**Visit note: search-and-rescue laboratory**

They need a tracked rescue robot with an arm. It enters collapsed-building test fields ahead of people, finds victims, and moves or delivers small objects. Quantity: 3 a year.

The operator works by radio, out of sight. He must see all round, see how the robot stands against obstacles, and see what the gripper is doing.

**What it must do**
- Climb stairs of 35 degrees with steps 180 mm high, resting on at least two step edges all the time.
- Drive at 0.3 m/s or more on the flat.
- Pick up 0.3 kg at 650 mm from the arm's shoulder, standing on level floor. Objects are up to 45 mm wide.
- Work for 20 minutes on a charge. Electrics are 24 V, to suit their equipment.
- When the stop button is pressed or the radio drops, stop and stay put, also on a stair and with the arm out. Releasing the button must not start anything.

**Size and mass**
- No wider than 450 mm.
- Below 250 mm height, no longer than 560 mm when drawn in for tight corners. Higher up it may overhang.
- No higher than 800 mm in driving order.
- No more than 23 kg, for two people to carry.

**Their camera, which we must fit**
A pan-and-tilt network camera, 0.7 kg, 12 V, 13 W. Its base is 104 mm across and reaches 60 mm behind the pan axis. The tilt axis is 93 mm above the base, and the head swings within 52 mm of it. Three M3 threads lie underneath: 30 mm to each side and 5 mm behind the pan axis, and 36 mm behind it on the centre line. Keep knocks off it without blocking the view.

**Surroundings**
Indoor, dry, dusty, with loose wood and rubble. No washing down.

**Who makes it**
A small prototype machine shop. It has no hard moulding tools, and one fitter assembles with hand tools and a small press.

---

## What the stair asks

A 180 mm step at 35° puts the edges 180 / sin 35° = 314 mm apart. To rest on two edges all the time, the robot needs 628 mm of flat track, yet it may be only 560 mm long in corners.

I budget 18 kg. A first sum of the parts comes nearer 20 kg, so loads use 20.

- **Climbing:** 20 × 9.81 × sin 35° / 2 = 56 N a side. At the stud tips on a wheel (61.5 mm) that is 3.5 N m.
- **Lifting:** if one lifting lever takes half the weight, it carries 98 N.

## Getting 664 mm of track out of a 503 mm robot

| Option | At the brief's limits | Verdict |
|---|---|---|
| Two plain tracks, 560 long | 437 flat with 61.5 mm end radii; at times on one edge | loses |
| Two tracks, 560 long, and one pair of the same flippers | 437 + 174 = 611 flat; lifts only one end | loses |
| Two tracks and four flippers | 316 + 2 × 174 = 664 flat | chosen |

The main axles are 316 mm apart, and each flipper is 176.3 mm between centres. A flipper's tip axis rises to 238 mm, above the step; the track's own raised nose has its idler at only 112 mm.

The belts are 06C attachment chain with slats and rubber studs, 36 wide. Each wheel is a drum with two 28-tooth sprockets, one for the main belt and one for the flipper belt, so one motor drives all three belts of a side. A step edge between stud rows rests on slats 7 mm above the floor line; the side plates begin at 12.

## Drives that hold when the power goes

**Tracks.** A 3.9 N m, 154 rpm gearmotor lies across the hull on each side, with a spring brake. Gears of 26 and 52 teeth give 3.9 × 2 × 0.9 = 7 N m at 77 rpm. On the 42.5 mm chain radius that is 0.34 m/s.

**Flippers.** A coaxial gearmotor would need its own brake and reach far into the hull. A 30:1 worm lets a 32 mm motor lie along the side plate, and its 4.8° lead holds the load while friction exceeds tan 4.8° = 0.08; creep under shaking is to be tested. The price is 40 % efficiency: 1.5 × 30 × 0.4 = 18 N m. Thrust is 18 / 0.030 = 600 N, taken by angular contact bearings in dowelled blocks.

There is no slip clutch. At the 36 N m peak, each of two hub keys carries 2.4 kN, or about 94 MPa on a flank 14 mm long. A fall onto a flipper can exceed that: its load must be worked out, and a clutch added if keys or teeth can't bear it.

## Keeping weight out of the arm

A servo at the elbow is simple, but puts 87 g at 342 mm. I place it 83 mm from the shoulder and drive the elbow with rods. One rod has dead points; two, with cranks a quarter turn apart, have none and allow 152°. The wrist needs only 114°, so one rod does, staying 33° from its dead points.

The arm tubes are 14 mm aluminium with a 1 mm wall. At the rated 2.3 N m the outer elbow rod pulls with 128 N, 41 mm to one side of the upper tube: 5.2 N m, or 42 MPa.

| Axis | Needed | Rated |
|---|---|---|
| Track, each side | 3.5 N m | 7 |
| Flipper | 98 N × 0.176 = 17.3 N m | 18 |
| Shoulder | about 5.6 N m, arm level and loaded | 8 |
| Elbow | about 2.2 N m | 2.3, limit 3 |
| Wrist | about 0.9 N m | 1.5 |
| Yaw | friction on the level; about 3 N m across a 35° slope | 3, limit 4 |

The arm figures rest on estimated link masses. Flipper, elbow and yaw have under a tenth in hand, so their sums must be redone with weighed parts. A 40 N gas spring assists the shoulder and isn't counted. Every arm servo has a self-locking worm.

The fingers are geared together, so one 80 N screw actuator works both. On a 20 mm crank at 32° it gives 0.8 N m, about 10 N at each rubber pad. The 0.3 kg load weighs 2.9 N.

## Views for an operator who sees nothing

The customer's camera stands on the deck under a clear acrylic dome. Its head reaches 144 + 93 + 52 = 289 mm; the dome's inside is at 295. A second camera, on a 625 mm carbon mast, looks down on the robot. A third sits on the hand. Lying flat, it would look out square to the fingers and miss them, so its saddle stands it up and turns it toward the grip. The lens is 52 mm above the grip and 123 mm behind it, which asks for a tilt of 23°. The case stands out 74 mm from the hand's axis, against 38 lying flat, and the saddle's extra 10 g adds 0.03 N m at the elbow.

The arm's base hides about 32° of the dome camera's view to the rear. A fourth, fixed camera therefore sits on the tail, under the arm's foot and inside the outline of the tracks. Its 90° lens covers the gap from 0.1 m behind the tracks, at the cost of a 12 V lead and one more picture to send.

## Making three a year

| Pieces | Material | Process |
|---|---|---|
| Side plates, outer flipper plates | aluminium 6061-T6 | laser, then drilled or reamed |
| Cross bars | aluminium 6061-T6 | sawn, tapped |
| Hull skins, decks, hatch | aluminium 5052-H32 | laser; nose rolled, tail bent |
| Cheeks between hull and side plates | ABS | vacuum-formed, with draft |
| Wheel hubs | aluminium 6061-T6 | turned |
| Sprockets; stubs | aluminium 7075-T6 | milled; turned |
| Worm shafts, pinions | steel C45 | turned; teeth hobbed |
| Long rods, pivot pins | stainless steel 303 | turned |
| Elbow posts | steel 42CrMo4 | turned, hexagon milled |
| Chain guides | acetal | milled |
| Turret, pod cores, fingers, gear cases | PA12 | nylon powder printing |
| Finger pads | rubber | cut from sheet |

Printing suits the pieces with servo pockets and lead ways. Only the cheeks need a form, and one symmetrical form serves both sides. Motors, servos, worm sets, belts, bearings, dome, cameras and battery are bought.

## Power, leads and the stop circuit

The pack holds 25.2 V × 6 Ah = 151 Wh. Both track motors at full load take about 200 W, and electronics and brakes about 40 W: 38 minutes. Over 20 minutes, 213 W are left for flippers and arm.

The stop button, the main switch and the control board's watchdog all open one relay, and the track brakes then close. After release, the operator must reset it. The arm's leads rise through the hollow yaw post, where ±90° only twists them.

## Building it, and getting back in

1. Build each worm drive on the bench. The shaft is pressed into its bearing before the motor closes the bore, so an anvil can back the inner ring.
2. Fit drives, idlers and cheeks to the side plates, and join these with five bars.
3. Add wheels, guides, belts and flippers.
4. Slide in the board tray; close hatch, nose and decks.
5. Screw on the finished arm, plug it and the tail camera in through the open tail, and close the tail.

The battery comes out with the belly hatch, on four screws. The front deck lifts with the arm in place, once the dome is off. The main belts' idlers are set from outside.

## Against the brief

| Target | Verdict |
|---|---|
| 35° stair, two edges | length met, 664 against 628 mm; balance not shown: the weight's plumb line may stray (664 − 628) / 2 = 18 mm from the middle, but the slope shifts it 43 even at axle height. Weight must move uphill or the flippers grow; balance and grip to be tested |
| 0.3 m/s | met, 0.34 at rated speed |
| 0.3 kg at 650 mm | reach met, 768 mm to the grip; lifting to be tested, as the elbow has little in hand |
| Objects to 45 mm | met, over 50 between the pads |
| 20 minutes | 38 calculated; to be tested |
| 24 V | met, 25.2 nominal; whether their equipment bears 29.4 at full charge is to be asked |
| Stop, hold, no restart | stop and reset provided; tripping on a lost radio link and holding on a stair to be tested |
| Width 450 | met, 408 over the hub screws |
| Length 560 below 250 mm | met, 503 with flippers upright, 519 with the idlers fully out |
| Height 800 | met, 710 at the mast head |
| 23 kg | 18 to 20 estimated; to be weighed |
| Customer's camera | fits, 6 mm inside the dome; its 13 W of heat in there, and knocks on 1.8 mm acrylic, are still to be worked out |
| Views all round, of the robot and of the gripper | met by lines of sight: dome and tail cameras all round, mast camera on the robot, hand camera on the gripper |
| 3 a year, no hard moulds | met, the only form is the cheeks', for vacuum forming |

Trade-offs I accept, and work still open:
- The mast leans back and overhangs the tracks by about 430 mm.
- Straight ahead, the arm must stay several degrees above level: the shoulder is at 285 mm, the dome's top at 297.
- At full reach across a steep slope, yaw works at its full rated torque.
- Without thermal vias the flipper motors' driver chips overheat at a lasting 2.4 A, so the driver board needs vias under them, which aren't in the model yet. Long pushes must be limited all the same, as 2.4 A goes with twice the motors' rated torque. Limited pushes, repeated in the closed hull until the board's temperature settles, are still to be tested.
- The power board has six small two-pin sockets. With one kind of plug for all, a swapped stop plug could leave the button dead, so stop, switch, cameras and brakes have four kinds that don't fit each other's sockets. The two cameras' plugs can still be swapped, and so can the two brakes', but each pair shares one supply.
- The elbow fork's bearing seats are cut in two set-ups, so their alignment needs checking.
- The hull has no gaskets, so it is for dry fields only. Against their dust its seams need seals, still to be drawn.

design.py (build123d, millimetres) builds the pieces and their assembly, and ends with product, the parts list, where each made piece names the folder of its shop programs. Its other words: bodies: what moves as one, the first standing still; joins: how the copies of a body hold; joints: a tree, each at 0 in the pose drawn; loops: pins that close a linkage; couples: gears, screws, belts and cables; cables: drawn only; order: each copy with the way it comes from, and how far; show: about six seconds of the product at work; yearly: how many are made in a year; spec: the ratings, loads, sizes and flows of such a product; drives: what moves each axis; tools: tool points with their payload. Part 1 of 5:

FILE: design.py
"""Tracked rescue robot: two main tracks, four flippers, a camera dome, a three-link arm and a camera mast."""

import functools
import itertools
import math
from collections import defaultdict
from contextlib import contextmanager
from types import SimpleNamespace

from build123d import *


# ---- Tracks: ISO 606 06C (ANSI 35) chain, a white slat on each outer link, rubber studs on each inner one ----
PITCH, ROLLER_D, CHAIN_INSIDE, LINK_T, LINK_H = 9.525, 5.08, 4.78, 1.25, 9
BIG_TEETH, SMALL_TEETH, SPROCKET_T = 28, 9, 4
BIG_R, SMALL_R = (PITCH / 2 / math.sin(math.pi / teeth) for teeth in (BIG_TEETH, SMALL_TEETH))
TOOTH_SEAT_R, TOOTH_RISE = 2.65, 2.6
BELT_W, SLAT_L, SLAT_FROM, SLAT_TO = 36, 12.5, 6.35, 12
LUG_TO, RIVET_D, RIVET_HEAD = 10.5, 2.5, (4.5, 1.2)  # the bent lugs of each link, and the rivets in them
STUD_W, STUD_L, STUD_TO = 8, 6, 19
MAIN_LINKS, FLIPPER_LINKS = 110, 56
MAIN_X, FLIPPER_X = 140, 179  # middle of each belt
AXLE_Y, AXLE_Z = 158, BIG_R + STUD_TO
IDLER_Y, IDLER_Z = 218.7, 112
FLIPPER_L = 176.3
FLIPPER_LIFT = {"left front": 11, "left rear": 10, "right front": 31, "right rear": 54}  # above level

# ---- Hull ----
HULL_X, SKIN_T, SKIN_W = 85, 2, 169
BELLY_Z, DECK_Z, NOSE_Y, TAIL_Y = 34, 144, 138, 220
NOSE_R = (DECK_Z - BELLY_Z) / 2
TAIL_KNEE_Z, TAIL_FOOT_Y, TAIL_BEND_R = 100, 184, 3
SEAM_GAP = 0.2
PLATE_X, PLATE_T = 116, 4
PLATE_OUT = PLATE_X + PLATE_T
CHEEK_NOSE, CHEEK_HEEL = (219, 123, 25), (166, 40, 28)  # y, z, radius
CHEEK_DEPTH, CHEEK_WALL, CHEEK_EDGE_R, CHEEK_DRAFT = PLATE_X - HULL_X, 2.5, 3.5, 3
CHEEK_POSTS = [(s * y, z) for y, z in ((35, 55), (60, 134)) for s in (-1, 1)]
INSERT_T, INSERT_GAP = 1.5, 7
BAR_W, BAR_T, BAR_ROW, BAR_END_SCREW, SKIN_SCREW_X = 20, 8, 5, 5.5, 70
NOSE_BAR_Y, BELLY_BAR_Y, ARM_BAR_Y = -124, 68, (122, TAIL_Y - SKIN_T - BAR_W / 2)
TOP_BAR_Z, LOW_BAR_Z = DECK_Z - SKIN_T - BAR_T / 2, BELLY_Z + SKIN_T + BAR_T / 2
GUIDE_L, GUIDE_W, GUIDE_SCREWS, GUIDE_SCREW_UP = 200, 31, (-80, 0, 80), 9
CHAIN_RUNS_Z = (AXLE_Z - BIG_R, IDLER_Z + SMALL_R)

# ---- Dome and camera ----
DOME_Y, DOME_Z, DOME_R, DOME_WALL, DOME_FOOT_Z = -93, 198, 99, 1.8, 155
DOME_NECK_R, DOME_LIP = 93, (95, 2)  # the lip lies in the collar, under the tips of three screws
COLLAR_R, COLLAR_RIM_Z, COLLAR_TOP_Z, COLLAR_UNDER_Z = 106, 163, 176, 148.5
COLLAR_SCREWS = [(s * x, y) for x, y in ((SKIN_SCREW_X, NOSE_BAR_Y + BAR_ROW), (62, -50)) for s in (-1, 1)]
COLLAR_SEAT_Z, DOME_SCREW_SUNK, DOME_SCREWS = 160, 3.2, [(a, 158.1) for a in (-10, 90, 190)]
CAMERA_Y, CAMERA_BASE_D, CAMERA_BASE_H, CAMERA_BACK, CAMERA_TILT_Z, CAMERA_PAN = -97, 104, 38, 60, 93, -56
CAMERA_SCREWS = [(-30, 5), (30, 5), (0, 36)]
CAMERA_SOCKETS, CAMERA_SOCKET_DEPTH = {"network": (-5, 15), "power": (7, 15)}, 10  # x, z in its back

# ---- Axle units, along the axle from the robot's middle ----
SHAFT_D, SHAFT_FROM, SHAFT_TO = 15, 82, 197.5
STUB_FROM, STUB_TO, STUB_PILOT_D, STUB_SCREW_R = 110, 182.6, 33, 22
WHEEL_FROM, WHEEL_TO, WHEEL_PILOT_D, WHEEL_SCREW_R, DRUM_D = 123, 181, 50, 30, 72
OUTER_BEARING_X = 172
WORM_MODULE, WORM_WHEEL_TEETH, WORM_PITCH_D, WORM_X, WORM_WHEEL_W = 2, 30, 24, 99.5, 12
WORM_LEAD = math.pi * WORM_MODULE
WORM_RISE = (WORM_PITCH_D + WORM_MODULE * WORM_WHEEL_TEETH) / 2
WORM_HALF, WORM_PLAY, WORM_ROOT_D, WORM_HUB_D, WORM_PIN_AT, WORM_HUB_FROM = 14, 0.2, 19.2, 18, 20.5, 85
BLOCK_FACE, BLOCK_T, BLOCK_HALF, BLOCK_SCREW_Y, BLOCK_DOWEL_Y = 26, 12, 19.5, 15.5, 8  # the worm's two bearing blocks, from its middle
END_BLOCK_IN, MOTOR_BLOCK_IN, WORM_SHIM = 11.5, 16, 0.5
WORM_CASE_R, WORM_CASE_WALL, WORM_CASE_FROM, WORM_CASE_EAR_T, WORM_CASE_EARS = 37, 2, 89.5, 4.5, [(41.5, a) for a in (22, 158, 270)]
SENSOR_EARS, SENSOR_X = 14, 74.5
TRACK_MODULE, WHEEL_GEAR_TEETH, TRACK_PINION_TEETH, TRACK_GEAR_W = 1.5, 52, 26, 8
TRACK_MOTOR_Y = AXLE_Y - TRACK_MODULE * (WHEEL_GEAR_TEETH + TRACK_PINION_TEETH) / 2
KEY_W, KEY_SUNK, KEYWAY_TO = 5, 3, 9.8  # DIN 6885
WORM_KEY, HUB_KEY = (97.5, 22), (190, 14)  # middle, length; two of each, so that 36 N m presses their flanks with 77 and 94 MPa
PINION_KEY = SimpleNamespace(w=4, sunk=2.5, to=7.8, middle=129, length=16)  # DIN 6885
HUB_FROM, HUB_SCREW_R, HUB_D = 183, 18, 46
INNER_PLATE_X, INNER_PLATE_T, OUTER_PLATE_X, OUTER_PLATE_T = 167, 3, 193, 5
FLIPPER_SPACERS = [(76, -12), (110, 11)]
IDLER_W, IDLER_TRAVEL, TIP_TRAVEL = 16, (-1, 8), (-1, 6)  # each belt's take-up is over 2 % of its length
IDLER_SCREW, IDLER_NUT_T, IDLER_PEG = (6, 30), 8, 9  # ISO 7379 shoulder screw; the peg keeps its nut from turning
GUARD_WALL, GUARD_GAP = 2, 1.5

# ---- Bought drives ----
TRACK_MOTOR = SimpleNamespace(d=42, gear=46, can=72, brake=20, encoder=14, shaft=12, out=23, boss=25, pcd=35, screw=4)
FLIPPER_MOTOR = SimpleNamespace(d=32, gear=34, can=50, brake=0, encoder=0, shaft=8, out=22, boss=16, pcd=26, screw=3)
SERVO = SimpleNamespace(l=46, w=20, axis=10, up=10, down=26.5, ears=60, ear_t=2.5, holes=(55, 10), horn=14.5)
BIG_SERVO = SimpleNamespace(l=65, w=30, axis=15, up=12, down=33, ears=81, ear_t=3, holes=(74, 16), horn=17.5)
HORN_SCREW_R, HORN_PILOT_D, HORN_D, SERVO_SHAFT_D = 8, 8, 22, 8
DOWEL_TIGHT, DOWEL_SLIP = -0.01, 0.01  # reamed holes of an ISO 2338 pin
N7 = 0.01  # interference of a pressed bearing ring, which goes in with retaining compound; shoulders and clips hold it along its axis

# ---- Electrics ----
BATTERY, BATTERY_Y, BATTERY_SCREWS = (130, 70, 40), -19, (71.5, 28)
TRAY_Z, TRAY_W, TRAY_FROM, TRAY_TO, TRAY_POST_X, TRAY_POST_L = 94, 150, -138, 168, 45, 50
BOARD_LIFT, BOARD_T, BOARD_EDGE = 6, 1.6, 4.5
BOARDS = {"Computer": ((85, 56), [(0, -106)]), "Control board": ((120, 56), [(0, -42)]),
          "Driver board": ((70, 72), [(-38, 30), (38, 30)]), "Power board": ((140, 72), [(0, 128)])}
SOCKETS = {  # on each board, from its middle
    "Power board": {"battery": (-9, -4.3), "right driver": (12, -21), "left driver": (31, -21), "switch": (47, -21), "stop": (58, -21), "control": (50, -30.5), "camera": (19, -11), "arm signals": (7, -11),
                    "right brake": (-53, -31), "left brake": (-53, -22), "arm": (22, 30), "arm serial": (8, 31), "tail camera": (-8, 31)},
    "Driver board": {"power": (-18, 27), "track": (24, 2), "rear flipper": (18, 29), "front flipper": (18, -29), "signals": (-12, -31)},
    "Control board": {"power": (0, 22), "right driver": (-30, 22), "left driver": (30, 22), "right encoder": (-52, 12), "left encoder": (52, 12), "right rear": (-52, 1), "left rear": (52, 1),
                      "right front": (-52, -10), "left front": (52, -10), "computer": (0, -22), "arm": (30, -22)}}
MAIN_FUSE_AT = (-31, -22)
STOP_AT, SWITCH_AT, CHARGE_GROMMET_AT, AERIAL_AT = (55, 80), (15, 80), (-48, 98), (55, 117)
AERIAL_HOLE = 6.5  # SMA bulkhead
TRAY_GROMMETS, TRAY_GROMMET_D, DECK_GROMMET_D = [(-12, 78), (-30, -10)], 24, 13
PACK_PLUG, PACK_CHARGE_PLUG = (14, 58), (-18, 52)  # x, z on the pack's rear face

# ---- Arm ----
FOOT_W, FOOT_FROM, FOOT_TO, FOOT_T, FOOT_CORNER, FOOT_SCREW_X, FOOT_ROW = 148, 122, 244, 6, 18, 66, 6
YAW_Y, YAW_SCREW_R, YAW_SLEEVE_SCREW_R = 190, 17, 25.5
ARM_MODULE, ARM_GEAR_TEETH, ARM_PINION_TEETH, ARM_GEAR_W = 1, 48, 32, 8
ARM_CENTRES = ARM_MODULE * (ARM_GEAR_TEETH + ARM_PINION_TEETH) / 2
YAW_GEAR_Z, YAW_BEARINGS_Z = 153, (164, 187)
TURRET_X, TURRET_FROM, TURRET_TO, TURRET_Z, TURRET_TOP, TURRET_WALL, TURRET_FLOOR = 52, 131, 236, 168, 221, 3, 5
TURRET_FRONT_T, LID_T = 6, 4
FRONT_SCREWS = [(s * 45, z) for s in (-1, 1) for z in (189, 214)]
LID_SCREWS = [(s * 45, y) for s in (-1, 1) for y in (166, 229)]
CONTROLLER_SCREWS = [(199, 192), (169, 192)]
SHOULDER_Y, SHOULDER_Z, SHOULDER_BLOCK_X, SHOULDER_BLOCK_Y, SHOULDER_BLOCK_Z = 214, 285, 15, (155, 238), 264
SHOULDER_GAP, SHOULDER_PRONG_T, SHOULDER_PIN_D, SHOULDER_SEAT_D, SHOULDER_HUB_D = 11, 6, 10, 22, 27  # it turns in two 6900 bearings
STEM_T, STEM_R, STEM_SCREW_R, STEM_Y, STEM_TONGUES = 6, 21.5, 17.5, 18.2, {1: 76, -1: 103}  # where each tongue ends inside the pod
PIN_D, PIN_SEAT_D, PIN_SHOULDER_D, FLANGE = 8, 16, 14, (18, 1.1)  # the elbow turns in two 688 bearings, the wrist in two with flanges
COVER_T, COVER_SCREWS, COVER_DOWELS = 4, [(163, 231), (163, 257), (190, 239), (190, 257), (233.5, 230)], [(190, 248), (233.5, 259)]
UPPER_L, FORE_L = 342, 198
UPPER_LEAN, ELBOW_BEND, WRIST_BEND = 16, 97.5, 58.5
POD_D, POD_WALL, CORE_D, CONE_TIP_D, TUBE_D, TUBE_WALL, TUBE_GLUE = 40, 1.5, 36.6, 19, 14, 1, 0.4
POD_L, FORE_POD_L = 78, 66
UPPER_POD, FORE_POD, HAND_POD = 26, 25, 20  # where each pod starts, from its pivot
ELBOW_SERVO_AT, WRIST_SERVO_AT, SERVO_EAR_X = 83, 35, 11.5
UPPER_TUBE, FORE_TUBE, HAND_TUBE = (101, UPPER_L - 33), (85, 158), (94, 174)
UPPER_SCREWS = [(a, z) for a in (50, 130, 230, 310) for z in (5, 73)]  # angle, place along the pod
FORE_SCREWS = [(a, 57) for a in (0, 90, 180, 270)]
TONGUE_SCREWS = [(a, z) for a in (90, 270) for z in (6, 20)]
STEM_SCREWS = [(a, z) for a in (90, 270) for z in (8, 42)]
YOKE_SCREWS = [(a, 4) for a in (90, 270)]
HAND_SCREWS = [(a, 4) for a in (0, 180)] + [(a, 73) for a in (20, 90, 180, 270)]
UPPER_LEAD_X, PLUG_WAY = -12.3, (5, 10.5)  # the leads' ways through the pods let their plugs pass
HORN_T, ROD_D, BALL_W, LINK_L, ROD_IN, ROD_THREAD = 4, 3, 6, 17, 8, 13
HORN_X = SERVO_EAR_X + SERVO.horn + HORN_T
ROD_STEP, LONG_ROD_D = 8, 4  # from the inner rod to the outer; an elbow rod buckles at 350 N and carries 130, the wrist's 900 and 115
ELBOW_CRANK_R, ELBOW_PINS, ELBOW_CRANK_T, FORK_W, FORK_R, FORK_HALF = 18, (22, 112), 10, 23, 10.5, 9  # pins: angles from the upper arm
WRIST_CRANK_R, WRIST_CRANK_ANGLE = 24, -82  # from the forearm
STRUT_X, STRUT_TOP, STRUT_FOOT, STRUT_LENGTHS = -26, (-26, 89), (225, 239), (101, 141)  # closed and open; the shoulder uses 102 to 140
FINGER_X, FINGER_AT, FINGER_T, FINGER_Y = 11, 189, 6, -1
FINGER_L, FINGER_SPREAD, FINGER_ROOT_R, FINGER_TIP_R, FINGER_CRANK, FINGER_CRANK_ANGLE = 47, 23.5, 8, 3.5, 20, 32
FINGER_MODULE, FINGER_TEETH, FINGER_MESH = 2, 11, 167
PAD, JAW_TURN = (12, 16, 1.5), 25  # the jaws are turned in, and stand parallel 38 apart
ACTUATOR_AT = (1, FINGER_Y - BALL_W / 2, 33)
CASE_AT, CASE_TILT, CASE_DEPTH, CASE_SCREW = (30, 78), 23, 16, (10, 21)  # the hand's case: its y and z, and its turn toward the grip
SADDLE_Y, SADDLE_SPAN, SADDLE_SCREWS_Z = 22, (27.5, 82), 60
MAST_PIVOT, MAST_X, MAST_PLATE_X, MAST_LEAN, MAST_L, MAST_D, MAST_OFFSET = (200, 248), -50.5, -35.5, 49, 625, 4, 8
MAST_PLATE_T, MAST_RIB_T = 4, 7
MAST_PLATE_SCREWS, STAY_TOP, STAY_CRANK = [(188, 229), (212, 229)], (200, 297), (11, -3)


# ======== Modelling aids ========
LOW, HIGH = (Align.CENTER, Align.CENTER, Align.MIN), (Align.CENTER, Align.CENTER, Align.MAX)
CUT = Mode.SUBTRACT
X, Y, Z = Vector(1, 0, 0), Vector(0, 1, 0), Vector(0, 0, 1)
CLEAR = {2.2: 2.6, 2.9: 3.4, 3: 3.4, 4: 4.5, 5: 5.5}  # clearance hole of each screw
PILOT = {2.2: 1.75, 2.9: 2.3}  # pilot of each thread-forming screw
SINK = 2.24  # ISO 10642 head, in screw diameters


def polar(r, angle):
    return Vector(r * math.cos(math.radians(angle)), r * math.sin(math.radians(angle)))


def crank(r, angle):
    """A pin's (y, z) on a link, at that angle about x from the link's own direction."""
    return -r * math.sin(math.radians(angle)), r * math.cos(math.radians(angle))


def on(point, way=Z):
    """A place whose z points that way."""
    return Location(Plane(Vector(point), z_dir=way))


def circle_of(r, count, start=0, z=0, way=Z):
    return [on(polar(r, start + 360 * k / count) + Z * z, way) for k in range(count)]


def radial(r, spots, z0=0):
    return [on(polar(r, angle) + Z * (z0 + z), polar(1, angle)) for angle, z in spots]


def corners(profile):
    """The (diameter, z) corners of a turned outline; a third number chamfers its corner."""
    points = []
    for before, (d, z, *size), after in zip(profile[-1:] + profile, profile, profile[1:] + profile[:1]):
        here = Vector(d / 2, z)
        cut = [here + (Vector(n[0] / 2, n[1]) - here).normalized() * size[0] for n in (before, after)] if size else [here]
        points += [(round(2 * p.X, 4), round(p.Y, 4)) for p in cut]
    return points


def turned(profile, mode=Mode.ADD):
    with BuildSketch(Plane.XZ) as section:
        Polygon(*[(d / 2, z) for d, z in corners(profile)], align=None)
    revolve(section.sketch, Axis.Z, mode=mode)


def turned_piece(profile):
    with BuildPart() as piece:
        turned(profile)
    return piece.part


def tube_profile(outer, bore, length, edge=0.3):
    return [(bore, 0), (outer, 0, edge), (outer, length, edge), (bore, length)]


def holes(places, d, depth):
    with Locations(*places):
        Cylinder(d / 2, depth, align=HIGH, mode=CUT)


def sunk_holes(places, screw, depth):
    holes(places, CLEAR[screw], depth)
    with Locations(*places):
        Cone(CLEAR[screw] / 2, SINK * screw / 2, (SINK * screw - CLEAR[screw]) / 2, align=HIGH, mode=CUT)


def block(x, y, z, mode=Mode.ADD):
    with Locations((sum(x) / 2, sum(y) / 2, sum(z) / 2)):
        Box(*(abs(b - a) for a, b in (x, y, z)), mode=mode)


def rod(start, end, d, mode=Mode.ADD):
    way = Vector(end) - Vector(start)
    with Locations(on(start, way)):
        Cylinder(d / 2, way.length, align=LOW, mode=mode)


def slot(travel, width, at=(0, 0)):
    """An opening in a sketch, in which a pin at that place slides along x."""
    with Locations((at[0] + sum(travel) / 2, at[1])):
        SlotCenterToCenter(abs(travel[1] - travel[0]), width, mode=CUT)


def tangents(discs):
    """For discs (x, y, r) in counter-clockwise order: the outward angle of the tangent from each to the next."""
    return [math.degrees(math.atan2(y2 - y1, x2 - x1) - math.acos((r1 - r2) / math.hypot(x2 - x1, y2 - y1)))
            for (x1, y1, r1), (x2, y2, r2) in zip(discs, discs[1:] + discs[:1])]


def wrapped(*discs):
    """The face inside a band round these discs."""
    angles, edges = tangents(list(discs)), []
    for k, (x, y, r) in enumerate(discs):
        centre, start, end = Vector(x, y), angles[k - 1], angles[k]
        nx, ny, nr = discs[(k + 1) % len(discs)]
        edges.append(Edge.make_three_point_arc(*(centre + polar(r, start + (end - start) % 360 * t) for t in (0, 0.5, 1))))
        edges.append(Edge.make_line(centre + polar(r, end), Vector(nx, ny) + polar(nr, end)))
    return Face(Wire(edges))


def gear(module, teeth, backlash, addendum=1.0, shift=0):
    """An involute gear of 20 degrees, with a tooth on +x; a shift in mm lifts its roots and thickens its teeth."""
    pitch = module * teeth / 2
    base, tip, root = pitch * math.cos(math.radians(20)), pitch + addendum * module, pitch - 1.25 * module + shift
    involute = lambda r: math.tan(a := math.acos(min(1, base / r))) - a
    half = lambda r: math.degrees((math.pi * module / 2 - backlash + 2 * shift * math.tan(math.radians(20))) / (2 * pitch) + involute(pitch) - involute(r))
    low = max(base, root + 0.38 * module)
    foot, flank = min(half(low) + math.degrees(0.22 * module / root), 165 / teeth), (low, (low + tip) / 2, tip)
    edges = []
    for a in (360 * k / teeth for k in range(teeth)):
        edges += [Edge.make_line(polar(root, a - foot), polar(low, a - half(low))),
                  Edge.make_three_point_arc(*(polar(r, a - half(r)) for r in flank)),
                  Edge.make_three_point_arc(*(polar(tip, a + s * half(tip)) for s in (-1, 0, 1))),
                  Edge.make_three_point_arc(*(polar(r, a + half(r)) for r in flank[::-1])),
                  Edge.make_line(polar(low, a + half(low)), polar(root, a + foot)),
                  Edge.make_line(polar(root, a + foot), polar(root, a + 360 / teeth - foot))]
    return Face(Wire(edges))


def cut_teeth(outline, z, width, blank_d):
    """Takes from a turned blank what lies outside a toothed outline."""
    with BuildSketch(Plane.XY.offset(z)) as gaps:
        Circle(blank_d / 2 + 1)
        add(outline, mode=CUT)
    extrude(gaps.sketch, width, mode=CUT)


def meshing(angle, teeth, mate_teeth, toward):
    """The angle of a gear that meshes with one at that angle, and lies that way from it."""
    return toward + 180 + 180 / mate_teeth - (angle - toward) * teeth / mate_teeth


def sprocket_outline(teeth):
    """A roller seat on +x; each flank is an arc about the next seat."""
    step, r = 360 / teeth, PITCH / 2 / math.sin(math.pi / teeth)
    tip, flank = r + TOOTH_RISE, PITCH - TOOTH_SEAT_R
    land = math.degrees(math.acos((r * r + tip * tip - flank * flank) / (2 * r * tip))) - step / 2
    edges = []
    for a in (step * k for k in range(teeth)):
        before, seat, after = (polar(r, a + s * step) for s in (-1, 0, 1))
        start, end, next_start = (p + (q - p).normalized() * TOOTH_SEAT_R for p, q in ((seat, before), (seat, after), (after, seat)))
        top = [polar(tip, a + step / 2 + s * land) for s in (-1, 0, 1)]
        between = lambda p, q, centre: centre + ((p + q) / 2 - centre).normalized() * flank
        edges += [Edge.make_three_point_arc(start, polar(r - TOOTH_SEAT_R, a), end),
                  Edge.make_three_point_arc(end, between(end, top[0], after), top[0]),
                  Edge.make_three_point_arc(*top),
                  Edge.make_three_point_arc(top[2], between(top[2], next_start, seat), next_start)]
    return Face(Wire(edges))


def servo_holes(size):
    return [(size.axis - size.l / 2 + s * size.holes[0] / 2, t * size.holes[1] / 2) for s in (-1, 1) for t in (-1, 1)]


def board_holes(size):
    return [(s * (size[0] / 2 - BOARD_EDGE), t * (size[1] / 2 - BOARD_EDGE)) for s in (-1, 1) for t in (-1, 1)]


# ======== Hull ========
def cheek_outline():
    (ny, nz, nr), (hy, hz, hr) = CHEEK_NOSE, CHEEK_HEEL
    return wrapped((hy, hz, hr), (ny, nz, nr), (-ny, nz, nr), (-hy, hz, hr))


def worm_frame(end):
    """On a side plate: z runs along the worm toward the robot's middle, x points outboard."""
    return Location(Plane((end * AXLE_Y, AXLE_Z + WORM_RISE, WORM_X), x_dir=Z, z_dir=X * -end))


BAR_PLACES = [(NOSE_BAR_Y, TOP_BAR_Z), (-BELLY_BAR_Y, LOW_BAR_Z), (BELLY_BAR_Y, LOW_BAR_Z), *((y, TOP_BAR_Z) for y in ARM_BAR_Y)]
STUB_SCREWS = {end: [Vector(end * AXLE_Y, AXLE_Z) + polar(STUB_SCREW_R, a) for a in (45, 135, 225, 315)] for end in (-1, 1)}
BLOCK_SCREWS, BLOCK_DOWELS = ([Vector(end * AXLE_Y + s * (BLOCK_FACE + BLOCK_T / 2), AXLE_Z + WORM_RISE + t * y) for end in (-1, 1) for s in (-1, 1) for t in (-1, 1)]
                              for y in (BLOCK_SCREW_Y, BLOCK_DOWEL_Y))
WORM_CASE_SCREWS = [Vector(end * AXLE_Y, AXLE_Z) + polar(*ear) for end in (-1, 1) for ear in WORM_CASE_EARS]
TRACK_MOTOR_SCREWS = [Vector(TRACK_MOTOR_Y, AXLE_Z) + polar(TRACK_MOTOR.pcd / 2, a) for a in (45, 135, 225, 315)]
BAR_SCREWS = {side: [Vector(side * y + s * BAR_END_SCREW, z) for y, z in BAR_PLACES for s in (-1, 1)] for side in (-1, 1)}
GUARD_SCREWS = [polar(30, 120), polar(30, 180), Vector(AXLE_Y - TRACK_MOTOR_Y, 51)]  # from the track motor's axis
GUIDE_HOLES = [(x, z + s * GUIDE_SCREW_UP) for z, s in zip(CHAIN_RUNS_Z, (1, -1)) for x in GUIDE_SCREWS]


def side_plate(side):
    """x runs along the robot, y up, z outboard; side is 1 for the left plate, -1 for the right."""
    top = lambda points: [Vector(p) + Z * PLATE_T for p in points]
    with BuildPart() as plate:
        with BuildSketch():
            add(cheek_outline())
            with Locations((-AXLE_Y, AXLE_Z), (AXLE_Y, AXLE_Z)):
                Circle(STUB_PILOT_D / 2, mode=CUT)
            with Locations((TRACK_MOTOR_Y, AXLE_Z)):
                Circle(TRACK_MOTOR.boss / 2 + 0.05, mode=CUT)
            for end in (-1, 1):  # take up the main belt's slack
                slot((end * (IDLER_TRAVEL[0] - IDLER_PEG), end * IDLER_TRAVEL[1]), IDLER_SCREW[0] + 0.2, (end * IDLER_Y, IDLER_Z))
        extrude(amount=PLATE_T)
        sunk_holes(top([*STUB_SCREWS[-1], *STUB_SCREWS[1], *BLOCK_SCREWS, *TRACK_MOTOR_SCREWS, *BAR_SCREWS[side]]), 4, PLATE_T)
        sunk_holes(top(CHEEK_POSTS), 3, PLATE_T)
        holes(top(GUIDE_HOLES), 4, PLATE_T)
        holes(top([*WORM_CASE_SCREWS, *(Vector(TRACK_MOTOR_Y, AXLE_Z) + p for p in GUARD_SCREWS)]), 3, PLATE_T)
        holes(top(BLOCK_DOWELS), 3 + DOWEL_TIGHT, PLATE_T)
    return plate.part


def make_left_side_plate():
    return side_plate(1)


def make_right_side_plate():
    return side_plate(-1)


def cheek_body(inset):
    with BuildPart() as body:
        extrude(cheek_outline() if not inset else offset(cheek_outline(), -inset, mode=Mode.PRIVATE), CHEEK_DEPTH - inset, taper=CHEEK_DRAFT)
        fillet(body.edges().group_by(Axis.Z)[-1], CHEEK_EDGE_R - inset)
    return body.part


def cheek_windows():
    """Where the drives and the cross bars pass into the hull."""
    top, low = DECK_Z - SKIN_T + 0.3, BELLY_Z + SKIN_T - 0.6  # the cheek is set on its screws to clear the bars
    with BuildSketch() as window:
        with Locations((0, BELLY_Z + NOSE_R)):
            SlotCenterToCenter(2 * NOSE_Y, top - low)
        with Locations((0, top)):
            Rectangle(2 * ARM_BAR_Y[0] - BAR_W - 12, 34, mode=CUT)
        with Locations((0, low)):
            Rectangle(110, 62, mode=CUT)
        with Locations((-ARM_BAR_Y[1], top), (ARM_BAR_Y[1], top)):
            Rectangle(BAR_W + 6, BAR_T + 2.4, align=(Align.CENTER, Align.MAX))
        fillet([v for v in window.vertices() if abs(abs(v.X) - NOSE_Y) > 1], 3.5)
    return window.sketch


def make_cheek():
    with BuildPart() as cheek:
        add(cheek_body(0))
        add(cheek_body(CHEEK_WALL), mode=CUT)
        split(bisect_by=Plane.XY.offset(SEAM_GAP))
        extrude(Pos(0, 0, CHEEK_DEPTH) * cheek_windows(), -CHEEK_EDGE_R - 1, mode=CUT)
        holes([(x, y, CHEEK_DEPTH) for x, y in CHEEK_POSTS], CLEAR[3], CHEEK_WALL)
    return cheek.part


def make_cheek_insert():
    with BuildPart() as insert:
        with BuildSketch() as lens:
            add(offset(cheek_outline(), -4.5, mode=Mode.PRIVATE))
            with Locations((NOSE_Y, BELLY_Z + NOSE_R)):
                Circle(NOSE_R + INSERT_GAP, mode=CUT)
            with Locations((NOSE_Y + NOSE_R, BELLY_Z + NOSE_R - 4)):
                Rectangle(NOSE_R, NOSE_R + 10, align=Align.MIN, mode=Mode.INTERSECT)
            fillet([v for v in lens.vertices() if v.X < CHEEK_NOSE[0] - 10 or v.Y < BELLY_Z + NOSE_R], 3)
        extrude(amount=INSERT_T)
    return insert.part


def tapped_post(d, length, screw, depth):
    with BuildPart() as post:
        turned(tube_profile(d, 0, length))
        holes([on((0, 0, 0), -Z), on((0, 0, length))], screw, depth)
    return post.part


CHEEK_POST = (8, CHEEK_DEPTH - CHEEK_WALL, 3, 8)


def make_cheek_post():
    return tapped_post(*CHEEK_POST)


def bar_blank():
    Box(2 * PLATE_X, BAR_W, BAR_T)
    holes([on((s * PLATE_X, t * BAR_END_SCREW, 0), X * s) for s in (-1, 1) for t in (-1, 1)], 4, 10)


def make_cross_bar():
    with BuildPart() as bar:
        bar_blank()
        holes([(s * SKIN_SCREW_X, t * BAR_ROW, BAR_T / 2) for s in (-1, 1) for t in (-1, 1)], 3, BAR_T)
        holes([(s * TRAY_POST_X, 0, BAR_T / 2) for s in (-1, 1)], 4, BAR_T)
    return bar.part


TAIL_SCREWS_X = (-75, -20, 20, 75)


def make_arm_bar():
    with BuildPart() as bar:
        bar_blank()
        holes([(s * FOOT_SCREW_X, FOOT_ROW, BAR_T / 2) for s in (-1, 1)], 4, BAR_T)
        holes([(s * SKIN_SCREW_X, -BAR_ROW, BAR_T / 2) for s in (-1, 1)], 3, BAR_T)
        holes([on((x, BAR_W / 2, 0), Y) for x in TAIL_SCREWS_X], 3, 8)
    return bar.part


NOSE_SCREWS = [on((s * SKIN_SCREW_X, y, z), way) for s in (-1, 1) for y, z, way in ((NOSE_BAR_Y - BAR_ROW, DECK_Z, Z), (-BELLY_BAR_Y - BAR_ROW, BELLY_Z, -Z))]
TAIL_SCREWS = [on((s * SKIN_SCREW_X, BELLY_BAR_Y + BAR_ROW, BELLY_Z), -Z) for s in (-1, 1)] + [on((x, TAIL_Y, TOP_BAR_Z), Y) for x in TAIL_SCREWS_X]
HATCH_SCREWS = [on((s * SKIN_SCREW_X, t * (BELLY_BAR_Y - BAR_ROW), BELLY_Z), -Z) for s in (-1, 1) for t in (-1, 1)]
BOX_SCREWS = [(s * BATTERY_SCREWS[0], t * BATTERY_SCREWS[1]) for s in (-1, 1) for t in (-1, 1)]
FOOT_SCREWS = [(s * FOOT_SCREW_X, y + FOOT_ROW) for s in (-1, 1) for y in ARM_BAR_Y]
DECK_SCREWS = [(s * SKIN_SCREW_X, ARM_BAR_Y[0] - BAR_ROW) for s in (-1, 1)]


def make_nose_skin():
    with BuildPart() as skin:
        with BuildSketch(Plane.YZ):
            with Locations((-NOSE_Y, BELLY_Z + NOSE_R)):
                Circle(NOSE_R)
                Circle(NOSE_R - SKIN_T, mode=CUT)
                Rectangle(NOSE_R, 2 * NOSE_R, align=(Align.MIN, Align.CENTER), mode=CUT)
            for z, end in ((DECK_Z - SKIN_T, NOSE_BAR_Y), (BELLY_Z, -BELLY_BAR_Y)):
                with Locations((-NOSE_Y, z)):
                    Rectangle(NOSE_Y + end - SEAM_GAP, SKIN_T, align=Align.MIN)
        extrude(amount=SKIN_W / 2, both=True)
        holes(NOSE_SCREWS, CLEAR[3], SKIN_T)
    return skin.part


TAIL_LINE = [(BELLY_BAR_Y + SEAM_GAP, BELLY_Z), (TAIL_FOOT_Y, BELLY_Z), (TAIL_Y, TAIL_KNEE_Z), (TAIL_Y, DECK_Z - SKIN_T - SEAM_GAP)]  # its outside
TAIL_SLOPE = math.degrees(math.atan2(TAIL_KNEE_Z - BELLY_Z, TAIL_Y - TAIL_FOOT_Y))
TAIL_CASE = Location(Plane((0, TAIL_Y, 97), x_dir=-X, z_dir=Y))  # the rear camera's, under the arm's foot


def make_tail_skin():
    start, foot, knee, end = TAIL_LINE
    inner = [(TAIL_Y - SKIN_T, end[1]), (TAIL_Y - SKIN_T, knee[1] + SKIN_T * math.tan(math.radians(90 - TAIL_SLOPE) / 2)),
             (foot[0] - SKIN_T * math.tan(math.radians(TAIL_SLOPE) / 2), BELLY_Z + SKIN_T), (start[0], BELLY_Z + SKIN_T)]
    with BuildPart() as skin:
        with BuildSketch(Plane.YZ):
            with BuildLine():
                FilletPolyline(*TAIL_LINE, radius=TAIL_BEND_R + SKIN_T)
                Line(end, inner[0])
                FilletPolyline(*inner, radius=TAIL_BEND_R)
                Line(inner[-1], start)
            make_face()
        extrude(amount=SKIN_W / 2, both=True)
        holes(TAIL_SCREWS, CLEAR[3], SKIN_T)
        holes([on((AERIAL_AT[0], TAIL_Y, AERIAL_AT[1]), Y)], AERIAL_HOLE, SKIN_T)
        holes([TAIL_CASE * Pos(*p) for p in CASE_SCREWS], 4.2, SKIN_T)  # for clinch nuts
        holes([TAIL_CASE * Pos(0, 10)], 5, SKIN_T)  # for the camera's sleeved lead
    return skin.part


def make_belly_hatch():
    with BuildPart() as hatch:
        with BuildSketch():
            RectangleRounded(SKIN_W, 2 * (BELLY_BAR_Y - SEAM_GAP), 1)
            with Locations(*[(p.position.X, p.position.Y) for p in HATCH_SCREWS], *[(x, y + BATTERY_Y) for x, y in BOX_SCREWS]):
                Circle(CLEAR[3] / 2, mode=CUT)
        extrude(amount=SKIN_T)
    return hatch.part


CAMERA_LEAD_AT = (0, CAMERA_Y + CAMERA_BACK + 16)  # behind the camera's sockets, under the collar


def deck_outline(start, end, openings):
    with BuildSketch() as outline:
        with Locations((0, (start + end) / 2)):
            RectangleRounded(SKIN_W, end - start, 1)
        for d, places in openings:
            with Locations(*places):
                Circle(d / 2, mode=CUT)
    return outline.sketch


def make_deck():
    """The lid over boards, plugs and fuse; it comes off while the arm stays on."""
    screws = COLLAR_SCREWS[:2] + DECK_SCREWS + [(x, y + CAMERA_Y) for x, y in CAMERA_SCREWS]
    openings = [(CLEAR[3], screws), (4.2, COLLAR_SCREWS[2:]), (TRAY_GROMMET_D, [CAMERA_LEAD_AT]), (16.2, [STOP_AT]), (DECK_GROMMET_D, [CHARGE_GROMMET_AT])]
    with BuildPart() as deck:
        with BuildSketch():
            add(deck_outline(NOSE_BAR_Y + SEAM_GAP, ARM_BAR_Y[0] - SEAM_GAP, openings))
            with Locations(SWITCH_AT):
                Rectangle(19.2, 12.9, mode=CUT)
        extrude(amount=SKIN_T)
    return deck.part


def make_rear_deck():
    with BuildPart() as deck:
        extrude(deck_outline(ARM_BAR_Y[0] + SEAM_GAP, TAIL_Y, [(CLEAR[4], FOOT_SCREWS), (22, [(0, YAW_Y)])]), SKIN_T)
    return deck.part


def camera_footprint(gap):
    r = CAMERA_BASE_D / 2 + gap
    return wrapped((0, 0, r), (r - 14, CAMERA_BACK + gap - 12, 12), (14 - r, CAMERA_BACK + gap - 12, 12))


def make_collar():
    """About the dome's axis, at its height above the floor."""
    outer, inner, floor = DOME_LIP[0] + 0.6, DOME_NECK_R - DOME_WALL - 0.9, DOME_FOOT_Z
    wall = inner - 5
    screws = [(x, y - DOME_Y) for x, y in COLLAR_SCREWS]
    with BuildPart() as collar:
        with BuildSketch(Plane.XZ):
            with BuildLine():
                Polyline((wall, COLLAR_UNDER_Z), (COLLAR_R - 3, COLLAR_UNDER_Z), (COLLAR_R - 3, COLLAR_UNDER_Z + 3), (COLLAR_R, COLLAR_UNDER_Z + 4.5), (COLLAR_R, COLLAR_RIM_Z - 5))
                RadiusArc((COLLAR_R, COLLAR_RIM_Z - 5), (COLLAR_R - 5, COLLAR_RIM_Z), -5)
                Polyline((COLLAR_R - 5, COLLAR_RIM_Z), (outer + 0.6, COLLAR_RIM_Z), (outer, COLLAR_RIM_Z - 0.6), (outer, floor), (inner, floor), (inner, COLLAR_RIM_Z))
                RadiusArc((inner, COLLAR_RIM_Z), (55, COLLAR_TOP_Z), -70)
                Polyline((55, COLLAR_TOP_Z), (30, COLLAR_TOP_Z), (30, COLLAR_TOP_Z - 3), (55, COLLAR_TOP_Z - 3))
                RadiusArc((55, COLLAR_TOP_Z - 3), (wall, COLLAR_RIM_Z - 0.5), 67)
                Line((wall, COLLAR_RIM_Z - 0.5), (wall, COLLAR_UNDER_Z))
            make_face()
        revolve(axis=Axis.Z)
        for x, y in screws:
            rod((x, y, DECK_Z), (x, y, COLLAR_RIM_Z + 5.5), 11)
        holes([(x, y, COLLAR_TOP_Z) for x, y in screws], 6.4, COLLAR_TOP_Z - COLLAR_SEAT_Z)
        holes([(x, y, COLLAR_SEAT_Z) for x, y in screws], CLEAR[3], COLLAR_SEAT_Z - DECK_Z)
        holes(radial(COLLAR_R, DOME_SCREWS), PILOT[2.2], COLLAR_R - DOME_NECK_R)
        holes(radial(COLLAR_R, DOME_SCREWS), 5, DOME_SCREW_SUNK)
        extrude(Pos(0, CAMERA_Y - DOME_Y, DECK_Z) * camera_footprint(0.8), CAMERA_BASE_H, mode=CUT)
    return collar.part


def dome_section(inset, foot):
    """A globe on a short neck."""
    r, neck = DOME_R - inset, DOME_NECK_R - inset
    under = math.degrees(math.acos(neck / r))
    with BuildSketch(Plane.XZ) as section:
        with BuildLine():
            globe = CenterArc((0, DOME_Z), r, -under, 90 + under)
            Polyline(globe @ 0, (neck, foot), (0, foot), globe @ 1)
        make_face()
    return section.sketch


def make_dome():
    with BuildPart() as dome:
        revolve(dome_section(0, DOME_FOOT_Z), Axis.Z)
        rod((0, 0, DOME_FOOT_Z), (0, 0, DOME_FOOT_Z + DOME_LIP[1]), 2 * DOME_LIP[0])
        revolve(dome_section(DOME_WALL, DOME_FOOT_Z), Axis.Z, mode=CUT)
    return dome.part


def make_battery_box():
    (l, w, h), wall = BATTERY, 2.5
    with BuildPart() as box:
        with BuildSketch():
            RectangleRounded(l + 2 * wall + 0.6, w + 2 * wall + 0.6, 3)
        extrude(amount=h + wall + 0.3)
        for x, y in BOX_SCREWS:
            rod((x, y, 0), (x, y, 12), 9)
        Box(l + 0.6, w + 0.6, h + 0.3, align=LOW, mode=CUT)
        with BuildSketch(Plane.XY.offset(h)):
            with GridLocations(60, 0, 2, 1):
                RectangleRounded(48, w - 20, 6)
        extrude(amount=2 * wall, mode=CUT)
        block((-25, 25), (w / 2 - 1, w), (0, h - 8), CUT)  # for the leads
        holes([on((x, y, 0), -Z) for x, y in BOX_SCREWS], PILOT[2.9], 10)
    return box.part


TRAY_POSTS = [(s * TRAY_POST_X, t * BELLY_BAR_Y) for s in (-1, 1) for t in (-1, 1)]
TRAY_TIES = [(s * (TRAY_W / 2 - 4), y) for s in (-1, 1) for y in (-56, -42, -30, 30, 79)]  # for cable ties


def make_board_tray():
    with BuildPart() as tray:
        with BuildSketch():
            with Locations((0, (TRAY_FROM + TRAY_TO) / 2)):
                RectangleRounded(TRAY_W, TRAY_TO - TRAY_FROM, 6)
            with Locations(*TRAY_POSTS):
                Circle(CLEAR[4] / 2, mode=CUT)
            with Locations(*TRAY_GROMMETS):
                Circle(TRAY_GROMMET_D / 2, mode=CUT)
            with Locations(*TRAY_TIES):
                Circle(CLEAR[3] / 2, mode=CUT)
            for size, places in BOARDS.values():
                with Locations(*places):
                    RectangleRounded(size[0] - 26, size[1] - 26, 6, mode=CUT)
                    with Locations(*board_holes(size)):
                        Circle(2.1, mode=CUT)  # for clinch standoffs
        extrude(amount=SKIN_T)
    return tray.part


def bare_board(name):
    size = BOARDS[name][0]
    with BuildPart() as board:
        with BuildSketch():
            Rectangle(*size)
            with Locations(*board_holes(size)):
                Circle(1.6, mode=CUT)
        extrude(amount=BOARD_T)
    return board.part


def make_power_board():
    with BuildPart() as board:
        add(bare_board("Power board"))
        holes([(*MAIN_FUSE_AT, BOARD_T)], 2.4, BOARD_T)  # for the peg of the main fuse's holder
    return board.part


def make_driver_board():
    return bare_board("Driver board")


def make_control_board():
    return bare_board("Control board")


# ======== Axle units: each piece about its axis, z measured from the robot's middle ========
STUB = [(24 - N7, STUB_FROM, 0.4), (54, STUB_FROM, 0.5), (54, PLATE_X, 0.3), (STUB_PILOT_D - 0.02, PLATE_X), (STUB_PILOT_D - 0.02, WHEEL_FROM, 0.3), (30, WHEEL_FROM),
        (30, OUTER_BEARING_X + 7), (28.6, OUTER_BEARING_X + 7), (28.6, OUTER_BEARING_X + 8.6), (30, OUTER_BEARING_X + 8.6), (30, STUB_TO, 0.5),  # DIN 471 groove
        (24 - N7, STUB_TO, 0.5), (24 - N7, OUTER_BEARING_X), (21, OUTER_BEARING_X), (21, STUB_FROM + 5), (24 - N7, STUB_FROM + 5)]


def make_stub():
    with BuildPart() as stub:
        turned(STUB)
        holes(circle_of(STUB_SCREW_R, 4, 45, PLATE_X), 4, PLATE_X - STUB_FROM)
    return stub.part


SHAFT = [(6.05, SHAFT_FROM), (SHAFT_D, SHAFT_FROM, 0.6), (SHAFT_D, WORM_HUB_FROM - 1.1), (14.3, WORM_HUB_FROM - 1.1), (14.3, WORM_HUB_FROM), (SHAFT_D, WORM_HUB_FROM),
         (SHAFT_D, STUB_FROM + 5), (17, STUB_FROM + 5, 0.3), (17, OUTER_BEARING_X, 0.3), (SHAFT_D, OUTER_BEARING_X), (SHAFT_D, SHAFT_TO, 0.6),
         (0, SHAFT_TO), (0, SHAFT_FROM + 3), (6.05, SHAFT_FROM + 3)]
SHAFT_KEYWAYS = [WORM_KEY, (HUB_KEY[0] + 1, HUB_KEY[1] + KEY_W + 2)]  # the second runs out at the shaft's end


def make_flipper_shaft():
    """Of stainless steel that isn't magnetic, for the sensor's magnet lies in its end."""
    with BuildPart() as shaft:
        turned(SHAFT)
        holes([(0, 0, SHAFT_TO)], 5, 12)
        for s in (-1, 1):
            with BuildSketch(Plane.YZ.offset(s * (SHAFT_D / 2 - KEY_SUNK))):
                for middle, length in SHAFT_KEYWAYS:
                    with Locations((0, middle)):
                        SlotOverall(length, KEY_W, rotation=90)
            extrude(amount=s * KEY_W, mode=CUT)
    return shaft.part


SEAL_SLEEVE = tube_profile(17.9, SHAFT_D + 0.05, HUB_FROM - OUTER_BEARING_X - 5, 0.4)


def make_seal_sleeve():
    with BuildPart() as sleeve:
        turned(SEAL_SLEEVE)
    return sleeve.part


def keyways(z0, z1):
    block((-KEYWAY_TO, KEYWAY_TO), (-KEY_W / 2, KEY_W / 2), (z0, z1), CUT)


def make_worm_wheel():
    """Its throat wraps the worm, so that the teeth bear along a line."""
    sections, half = [], WORM_WHEEL_W / 2
    for u in (-half, -half / 2, 0, half / 2, half):
        twist, shift = math.degrees(2 * u / WORM_PITCH_D / WORM_WHEEL_TEETH), math.hypot(WORM_PITCH_D / 2, u) - WORM_PITCH_D / 2
        sections.append((Pos(0, 0, WORM_X + u) * Rot(0, 0, twist) * gear(WORM_MODULE, WORM_WHEEL_TEETH, 0.1, 1 + shift / WORM_MODULE, shift)).outer_wire())
    with BuildPart() as wheel:
        add(Solid.make_loft(sections))
        turned([(0, WORM_HUB_FROM), (26, WORM_HUB_FROM, 0.4), (26, STUB_FROM - 0.8, 0.4), (17.6, STUB_FROM - 0.8), (17.6, STUB_FROM), (0, STUB_FROM)])
        for s in (-1, 1):  # leaves a web between hub and rim
            turned([(26, WORM_X + s * 2), (48, WORM_X + s * 2), (48, WORM_X + s * half), (26, WORM_X + s * half)], CUT)
        holes([(0, 0, STUB_FROM)], SHAFT_D + 0.02, STUB_FROM - WORM_HUB_FROM)
        keyways(WORM_HUB_FROM, STUB_FROM)
    return wheel.part


WORM_D, WORM_BORE, WORM_TO = WORM_PITCH_D + 2 * WORM_MODULE, 12, BLOCK_FACE - 1
WORM = [(WORM_BORE, -WORM_HALF), (WORM_D, -WORM_HALF), (WORM_D, WORM_HALF), (WORM_HUB_D, WORM_HALF), (WORM_HUB_D, WORM_TO, 0.4), (WORM_BORE, WORM_TO, 0.3)]
WORM_SHAFT = [(0, -BLOCK_FACE - 5), (10, -BLOCK_FACE - 5, 0.4), (10, -BLOCK_FACE), (WORM_BORE - 0.02, -BLOCK_FACE, 0.2), (WORM_BORE - 0.02, WORM_TO), (14.6, WORM_TO), (14.6, BLOCK_FACE),
              (12 + N7, BLOCK_FACE), (12 + N7, BLOCK_FACE + 5, 0.4), (FLIPPER_MOTOR.shaft + 0.02, BLOCK_FACE + 5, 0.4), (FLIPPER_MOTOR.shaft + 0.02, WORM_HALF + 1), (0, WORM_HALF + 1)]
WORM_PIN = on((WORM_HUB_D / 2, 0, WORM_PIN_AT), X)  # one cross pin through worm, shaft and the motor's shaft


def worm_groove(d):
    """Width of the worm's groove at that diameter."""
    return WORM_LEAD / 2 + WORM_PLAY + (d - WORM_PITCH_D) * math.tan(math.radians(20))


def make_worm():
    """Right-handed, one start; its lead angle of 4.8 degrees holds the flipper without power."""
    start = -3 * WORM_LEAD
    with BuildPart() as worm:
        turned(WORM)
        with BuildLine() as path:
            Helix(WORM_LEAD, WORM_LEAD, WORM_PITCH_D / 2, center=(0, 0, start))
        with BuildSketch(Plane.XZ):
            Polygon(*[(d / 2, start + s * worm_groove(d) / 2) for d, s in ((WORM_ROOT_D, -1), (WORM_D + 0.4, -1), (WORM_D + 0.4, 1), (WORM_ROOT_D, 1))], align=None)
        turn = sweep(path=path.line, is_frenet=True, mode=Mode.PRIVATE)
        for k in range(6):
            add(Pos(0, 0, k * WORM_LEAD) * turn, mode=CUT)
        holes([WORM_PIN], 3, WORM_HUB_D)
    return worm.part


def make_worm_shaft():
    with BuildPart() as shaft:
        turned(WORM_SHAFT)
        holes([WORM_PIN], 3 + DOWEL_TIGHT, WORM_HUB_D)
    return shaft.part


def worm_block_outline(inboard):
    with BuildSketch() as outline:
        with Locations((-inboard, 0)):
            Rectangle(inboard + PLATE_X - WORM_X, 2 * BLOCK_HALF, align=(Align.MIN, Align.CENTER))
        fillet(outline.vertices(), 1)
    return outline.sketch


def worm_block(inboard, seat, depth):
    """z = 0 is the face toward the worm. Two dowels place it on the side plate and take the thrust."""
    foot = lambda y: [on((PLATE_X - WORM_X, s * y, -BLOCK_T / 2), X) for s in (-1, 1)]
    extrude(worm_block_outline(inboard), -BLOCK_T)
    turned([(0, 0), (seat + 0.8, 0), (seat - N7, -0.4), (seat - N7, -depth), (0, -depth)], CUT)
    holes(foot(BLOCK_SCREW_Y), 4, 7)
    holes(foot(BLOCK_DOWEL_Y), 3 + DOWEL_SLIP, 4)


END_BLOCK_RELIEF = (15, 7)


def make_worm_end_block():
    with BuildPart() as bearer:
        worm_block(END_BLOCK_IN, 19, 5 + WORM_SHIM)
        holes([(0, 0, 0)], *END_BLOCK_RELIEF)
    return bearer.part


def make_worm_motor_block():
    with BuildPart() as bearer:
        worm_block(MOTOR_BLOCK_IN, 21, 5)
        holes([(0, 0, 0)], FLIPPER_MOTOR.boss + 0.05, BLOCK_T)
        holes(circle_of(FLIPPER_MOTOR.pcd / 2, 4, 45), CLEAR[3], BLOCK_T)
    return bearer.part


def hood(r, span, mode=Mode.ADD, at=(WORM_RISE, WORM_X)):
    """A trough along the worm, open toward the side plate."""
    with BuildSketch(Plane.YZ.offset(span[0])) as section:
        with Locations(at):
            Circle(r)
            Rectangle(2 * r, PLATE_X - at[1], align=(Align.CENTER, Align.MIN))
        with Locations((at[0], PLATE_X)):
            Rectangle(4 * r, r, align=(Align.CENTER, Align.MIN), mode=CUT)
    extrude(section.sketch, span[1] - span[0], mode=mode)

def make_worm_case():
    """Holds the worm gear's grease between side plate and bearing blocks, and carries the angle sensor."""
    wall, end, inside, head = WORM_CASE_WALL, BLOCK_FACE - 0.2, WORM_D / 2 + 1, polar(FLIPPER_MOTOR.pcd / 2, 45).X
    ears = [polar(*ear) for ear in WORM_CASE_EARS]
    with BuildPart() as case:
        turned([(0, SENSOR_X), (32, SENSOR_X), (32, WORM_CASE_FROM), (2 * WORM_CASE_R, WORM_CASE_FROM, 1), (2 * WORM_CASE_R, PLATE_X), (0, PLATE_X)])
        hood(inside + wall, (-end, end))
        with BuildSketch(Plane.XY.offset(SENSOR_X)):
            SlotCenterToCenter(2 * SENSOR_EARS, 8)
        extrude(amount=WORM_CASE_FROM - SENSOR_X)
        with BuildSketch(Plane.XY.offset(PLATE_X)):
            for ear in ears:
                add(wrapped((0, 0, 10), (ear.X, ear.Y, 3.8)))
        extrude(amount=-WORM_CASE_EAR_T)
        turned([(0, SENSOR_X), (12.4, SENSOR_X), (12.4, SENSOR_X + 3), (18, SENSOR_X + 3), (18, WORM_HUB_FROM - 1.6), (28, WORM_HUB_FROM - 1.6), (28, WORM_CASE_FROM + wall),
                (2 * (WORM_CASE_R - wall), WORM_CASE_FROM + wall), (2 * (WORM_CASE_R - wall), PLATE_X), (0, PLATE_X)], CUT)
        hood(inside, (3.6 - end, end - 3.6), CUT)
        hood(WORM_HUB_D / 2 + 1, (-end, end), CUT)
        for s in (-1, 1):
            block((s * end, s * (BLOCK_FACE + BLOCK_T)), (WORM_RISE - BLOCK_HALF - 0.3, WORM_RISE), (SENSOR_X, PLATE_X), CUT)
            for t in (-1, 1):  # for the heads of the motor's screws
                hood(3.1, (s * end, s * (end - 1.8)), CUT, (WORM_RISE + t * head, WORM_X - head))
        holes([on(ear + Z * PLATE_X) for ear in ears], CLEAR[3], WORM_CASE_EAR_T)
        holes([on((s * SENSOR_EARS, 0, SENSOR_X), -Z) for s in (-1, 1)], PILOT[2.9], 8)
    return case.part


DRUM_FROM, DRUM_TO = MAIN_X + SPROCKET_T / 2, FLIPPER_X - SPROCKET_T / 2
WHEEL_HUB = [(42 - N7, WHEEL_FROM, 0.5), (WHEEL_PILOT_D - 0.04, WHEEL_FROM, 0.5), (WHEEL_PILOT_D - 0.04, DRUM_FROM), (DRUM_D, DRUM_FROM, 0.5), (DRUM_D, DRUM_TO, 0.5), (WHEEL_PILOT_D - 0.04, DRUM_TO),
             (WHEEL_PILOT_D - 0.04, WHEEL_TO, 0.5), (42 - N7, WHEEL_TO, 0.5), (42 - N7, OUTER_BEARING_X), (39.5, OUTER_BEARING_X), (39.5, WHEEL_FROM + 7), (42 - N7, WHEEL_FROM + 7)]


def make_wheel_hub():
    with BuildPart() as hub:
        turned(WHEEL_HUB)
        holes(circle_of(WHEEL_SCREW_R, 3, 0, DRUM_TO) + circle_of(WHEEL_SCREW_R, 3, 0, DRUM_FROM, -Z), 4, 9)
        holes([p for start in (30, 50, 70, 90) for p in circle_of(WHEEL_SCREW_R, 3, start, DRUM_TO)], 8.5, DRUM_TO - DRUM_FROM)  # for lightness
    return hub.part


def make_sprocket():
    with BuildPart() as sprocket:
        extrude(sprocket_outline(BIG_TEETH), SPROCKET_T)
        holes([(0, 0, SPROCKET_T)], WHEEL_PILOT_D, SPROCKET_T)
        holes(circle_of(WHEEL_SCREW_R, 3, 0, SPROCKET_T), CLEAR[4], SPROCKET_T)
    return sprocket.part


WHEEL_GEAR_D, TRACK_PINION_D = (TRACK_MODULE * (teeth + 2) for teeth in (WHEEL_GEAR_TEETH, TRACK_PINION_TEETH))
WHEEL_GEAR = [(WHEEL_PILOT_D, WHEEL_FROM, 0.4), (WHEEL_GEAR_D, WHEEL_FROM), (WHEEL_GEAR_D, WHEEL_FROM + TRACK_GEAR_W), (67, WHEEL_FROM + TRACK_GEAR_W),
              (67, DRUM_FROM - SPROCKET_T, 0.4), (WHEEL_PILOT_D, DRUM_FROM - SPROCKET_T, 0.4)]
PINION_HUB_D, PINION_TO, TRACK_PINION_SCREW = 20, 137.5, 134.5
TRACK_PINION = [(TRACK_MOTOR.shaft + 0.02, WHEEL_FROM - 0.5, 0.4), (TRACK_PINION_D, WHEEL_FROM - 0.5), (TRACK_PINION_D, WHEEL_FROM + TRACK_GEAR_W), (PINION_HUB_D, WHEEL_FROM + TRACK_GEAR_W),
                (PINION_HUB_D, PINION_TO, 0.4), (TRACK_MOTOR.shaft + 0.02, PINION_TO, 0.4)]


def make_wheel_gear():
    with BuildPart() as wheel:
        turned([(d + 1, z) if d == WHEEL_GEAR_D else (d, z, *edge) for d, z, *edge in WHEEL_GEAR])
        cut_teeth(gear(TRACK_MODULE, WHEEL_GEAR_TEETH, 0.08), WHEEL_FROM, TRACK_GEAR_W, WHEEL_GEAR_D)
        holes(circle_of(WHEEL_SCREW_R, 3, 0, WHEEL_FROM, -Z), CLEAR[4], DRUM_FROM - WHEEL_FROM)
    return wheel.part


def make_track_pinion():
    with BuildPart() as pinion:
        turned([(d + 1, z) if d == TRACK_PINION_D else (d, z, *edge) for d, z, *edge in TRACK_PINION])
        cut_teeth(gear(TRACK_MODULE, TRACK_PINION_TEETH, 0.08), WHEEL_FROM - 0.5, TRACK_GEAR_W + 0.5, TRACK_PINION_D)
        block((0, PINION_KEY.to), (-PINION_KEY.w / 2, PINION_KEY.w / 2), (WHEEL_FROM - 0.5, PINION_TO), CUT)
        holes([on((0, PINION_HUB_D / 2, TRACK_PINION_SCREW), Y)], 4, PINION_HUB_D / 2)  # holds it along the shaft
    return pinion.part


def guard_outline(beyond):
    with BuildSketch() as outline:
        Circle(TRACK_PINION_D / 2 + beyond)
        with Locations((AXLE_Y - TRACK_MOTOR_Y, 0)):
            Circle(WHEEL_GEAR_D / 2 + beyond)
    return outline.sketch


def make_pinion_guard():
    """Closes both gears in with their grease, against grit and fingers; it stands on the side plate, about the motor's axis."""
    inside, cap = WHEEL_FROM + TRACK_GEAR_W + 0.6 - PLATE_OUT, TRACK_MOTOR.out - PLATE_T + 0.7
    with BuildPart() as guard:
        extrude(guard_outline(GUARD_GAP + GUARD_WALL), inside + 1.4)
        turned([(0, 0), (PINION_HUB_D + 4.6, 0), (PINION_HUB_D + 4.6, cap + 1.5, 0.8), (0, cap + 1.5)])
        with BuildSketch():
            for p, centre in zip(GUARD_SCREWS, (0, 0, AXLE_Y - TRACK_MOTOR_Y)):
                add(wrapped((centre, 0, 12), (p.X, p.Y, 4.5)))
        extrude(amount=PLATE_T)
        extrude(guard_outline(GUARD_GAP), inside, mode=CUT)
        rod((0, 0, 0), (0, 0, cap), PINION_HUB_D + 1.8, CUT)
        holes([(AXLE_Y - TRACK_MOTOR_Y, 0, cap)], WHEEL_GEAR[3][0] + 1.2, cap)  # a close gap round the gear's hub
        holes([p + Z * PLATE_T for p in GUARD_SCREWS], CLEAR[3], PLATE_T)
    return guard.part


IDLER_D, IDLER_HUB_D = 34, 16.5
IDLER = [(13 - N7, -IDLER_W / 2, 0.3), (IDLER_HUB_D, -IDLER_W / 2, 0.3), (IDLER_HUB_D, -SPROCKET_T / 2), (IDLER_D, -SPROCKET_T / 2), (IDLER_D, SPROCKET_T / 2), (IDLER_HUB_D, SPROCKET_T / 2),
         (IDLER_HUB_D, IDLER_W / 2, 0.3), (13 - N7, IDLER_W / 2, 0.3), (13 - N7, IDLER_W / 2 - 5), (11, IDLER_W / 2 - 5), (11, 5 - IDLER_W / 2), (13 - N7, 5 - IDLER_W / 2)]


def make_idler_sprocket():
    with BuildPart() as idler:
        turned(IDLER)
        cut_teeth(sprocket_outline(SMALL_TEETH), -SPROCKET_T / 2, SPROCKET_T, IDLER_D)
    return idler.part


IDLER_AXLE = [(6.1, PLATE_OUT), (20, PLATE_OUT, 0.3), (20, PLATE_OUT + 4), (12, MAIN_X - 9), (8, MAIN_X - 9), (8, MAIN_X - IDLER_W / 2), (6.1, MAIN_X - IDLER_W / 2)]


def make_idler_axle():
    """The shoulder screw clamps the bearings' inner rings and this foot to the side plate; it is set from outside."""
    return turned_piece(IDLER_AXLE)
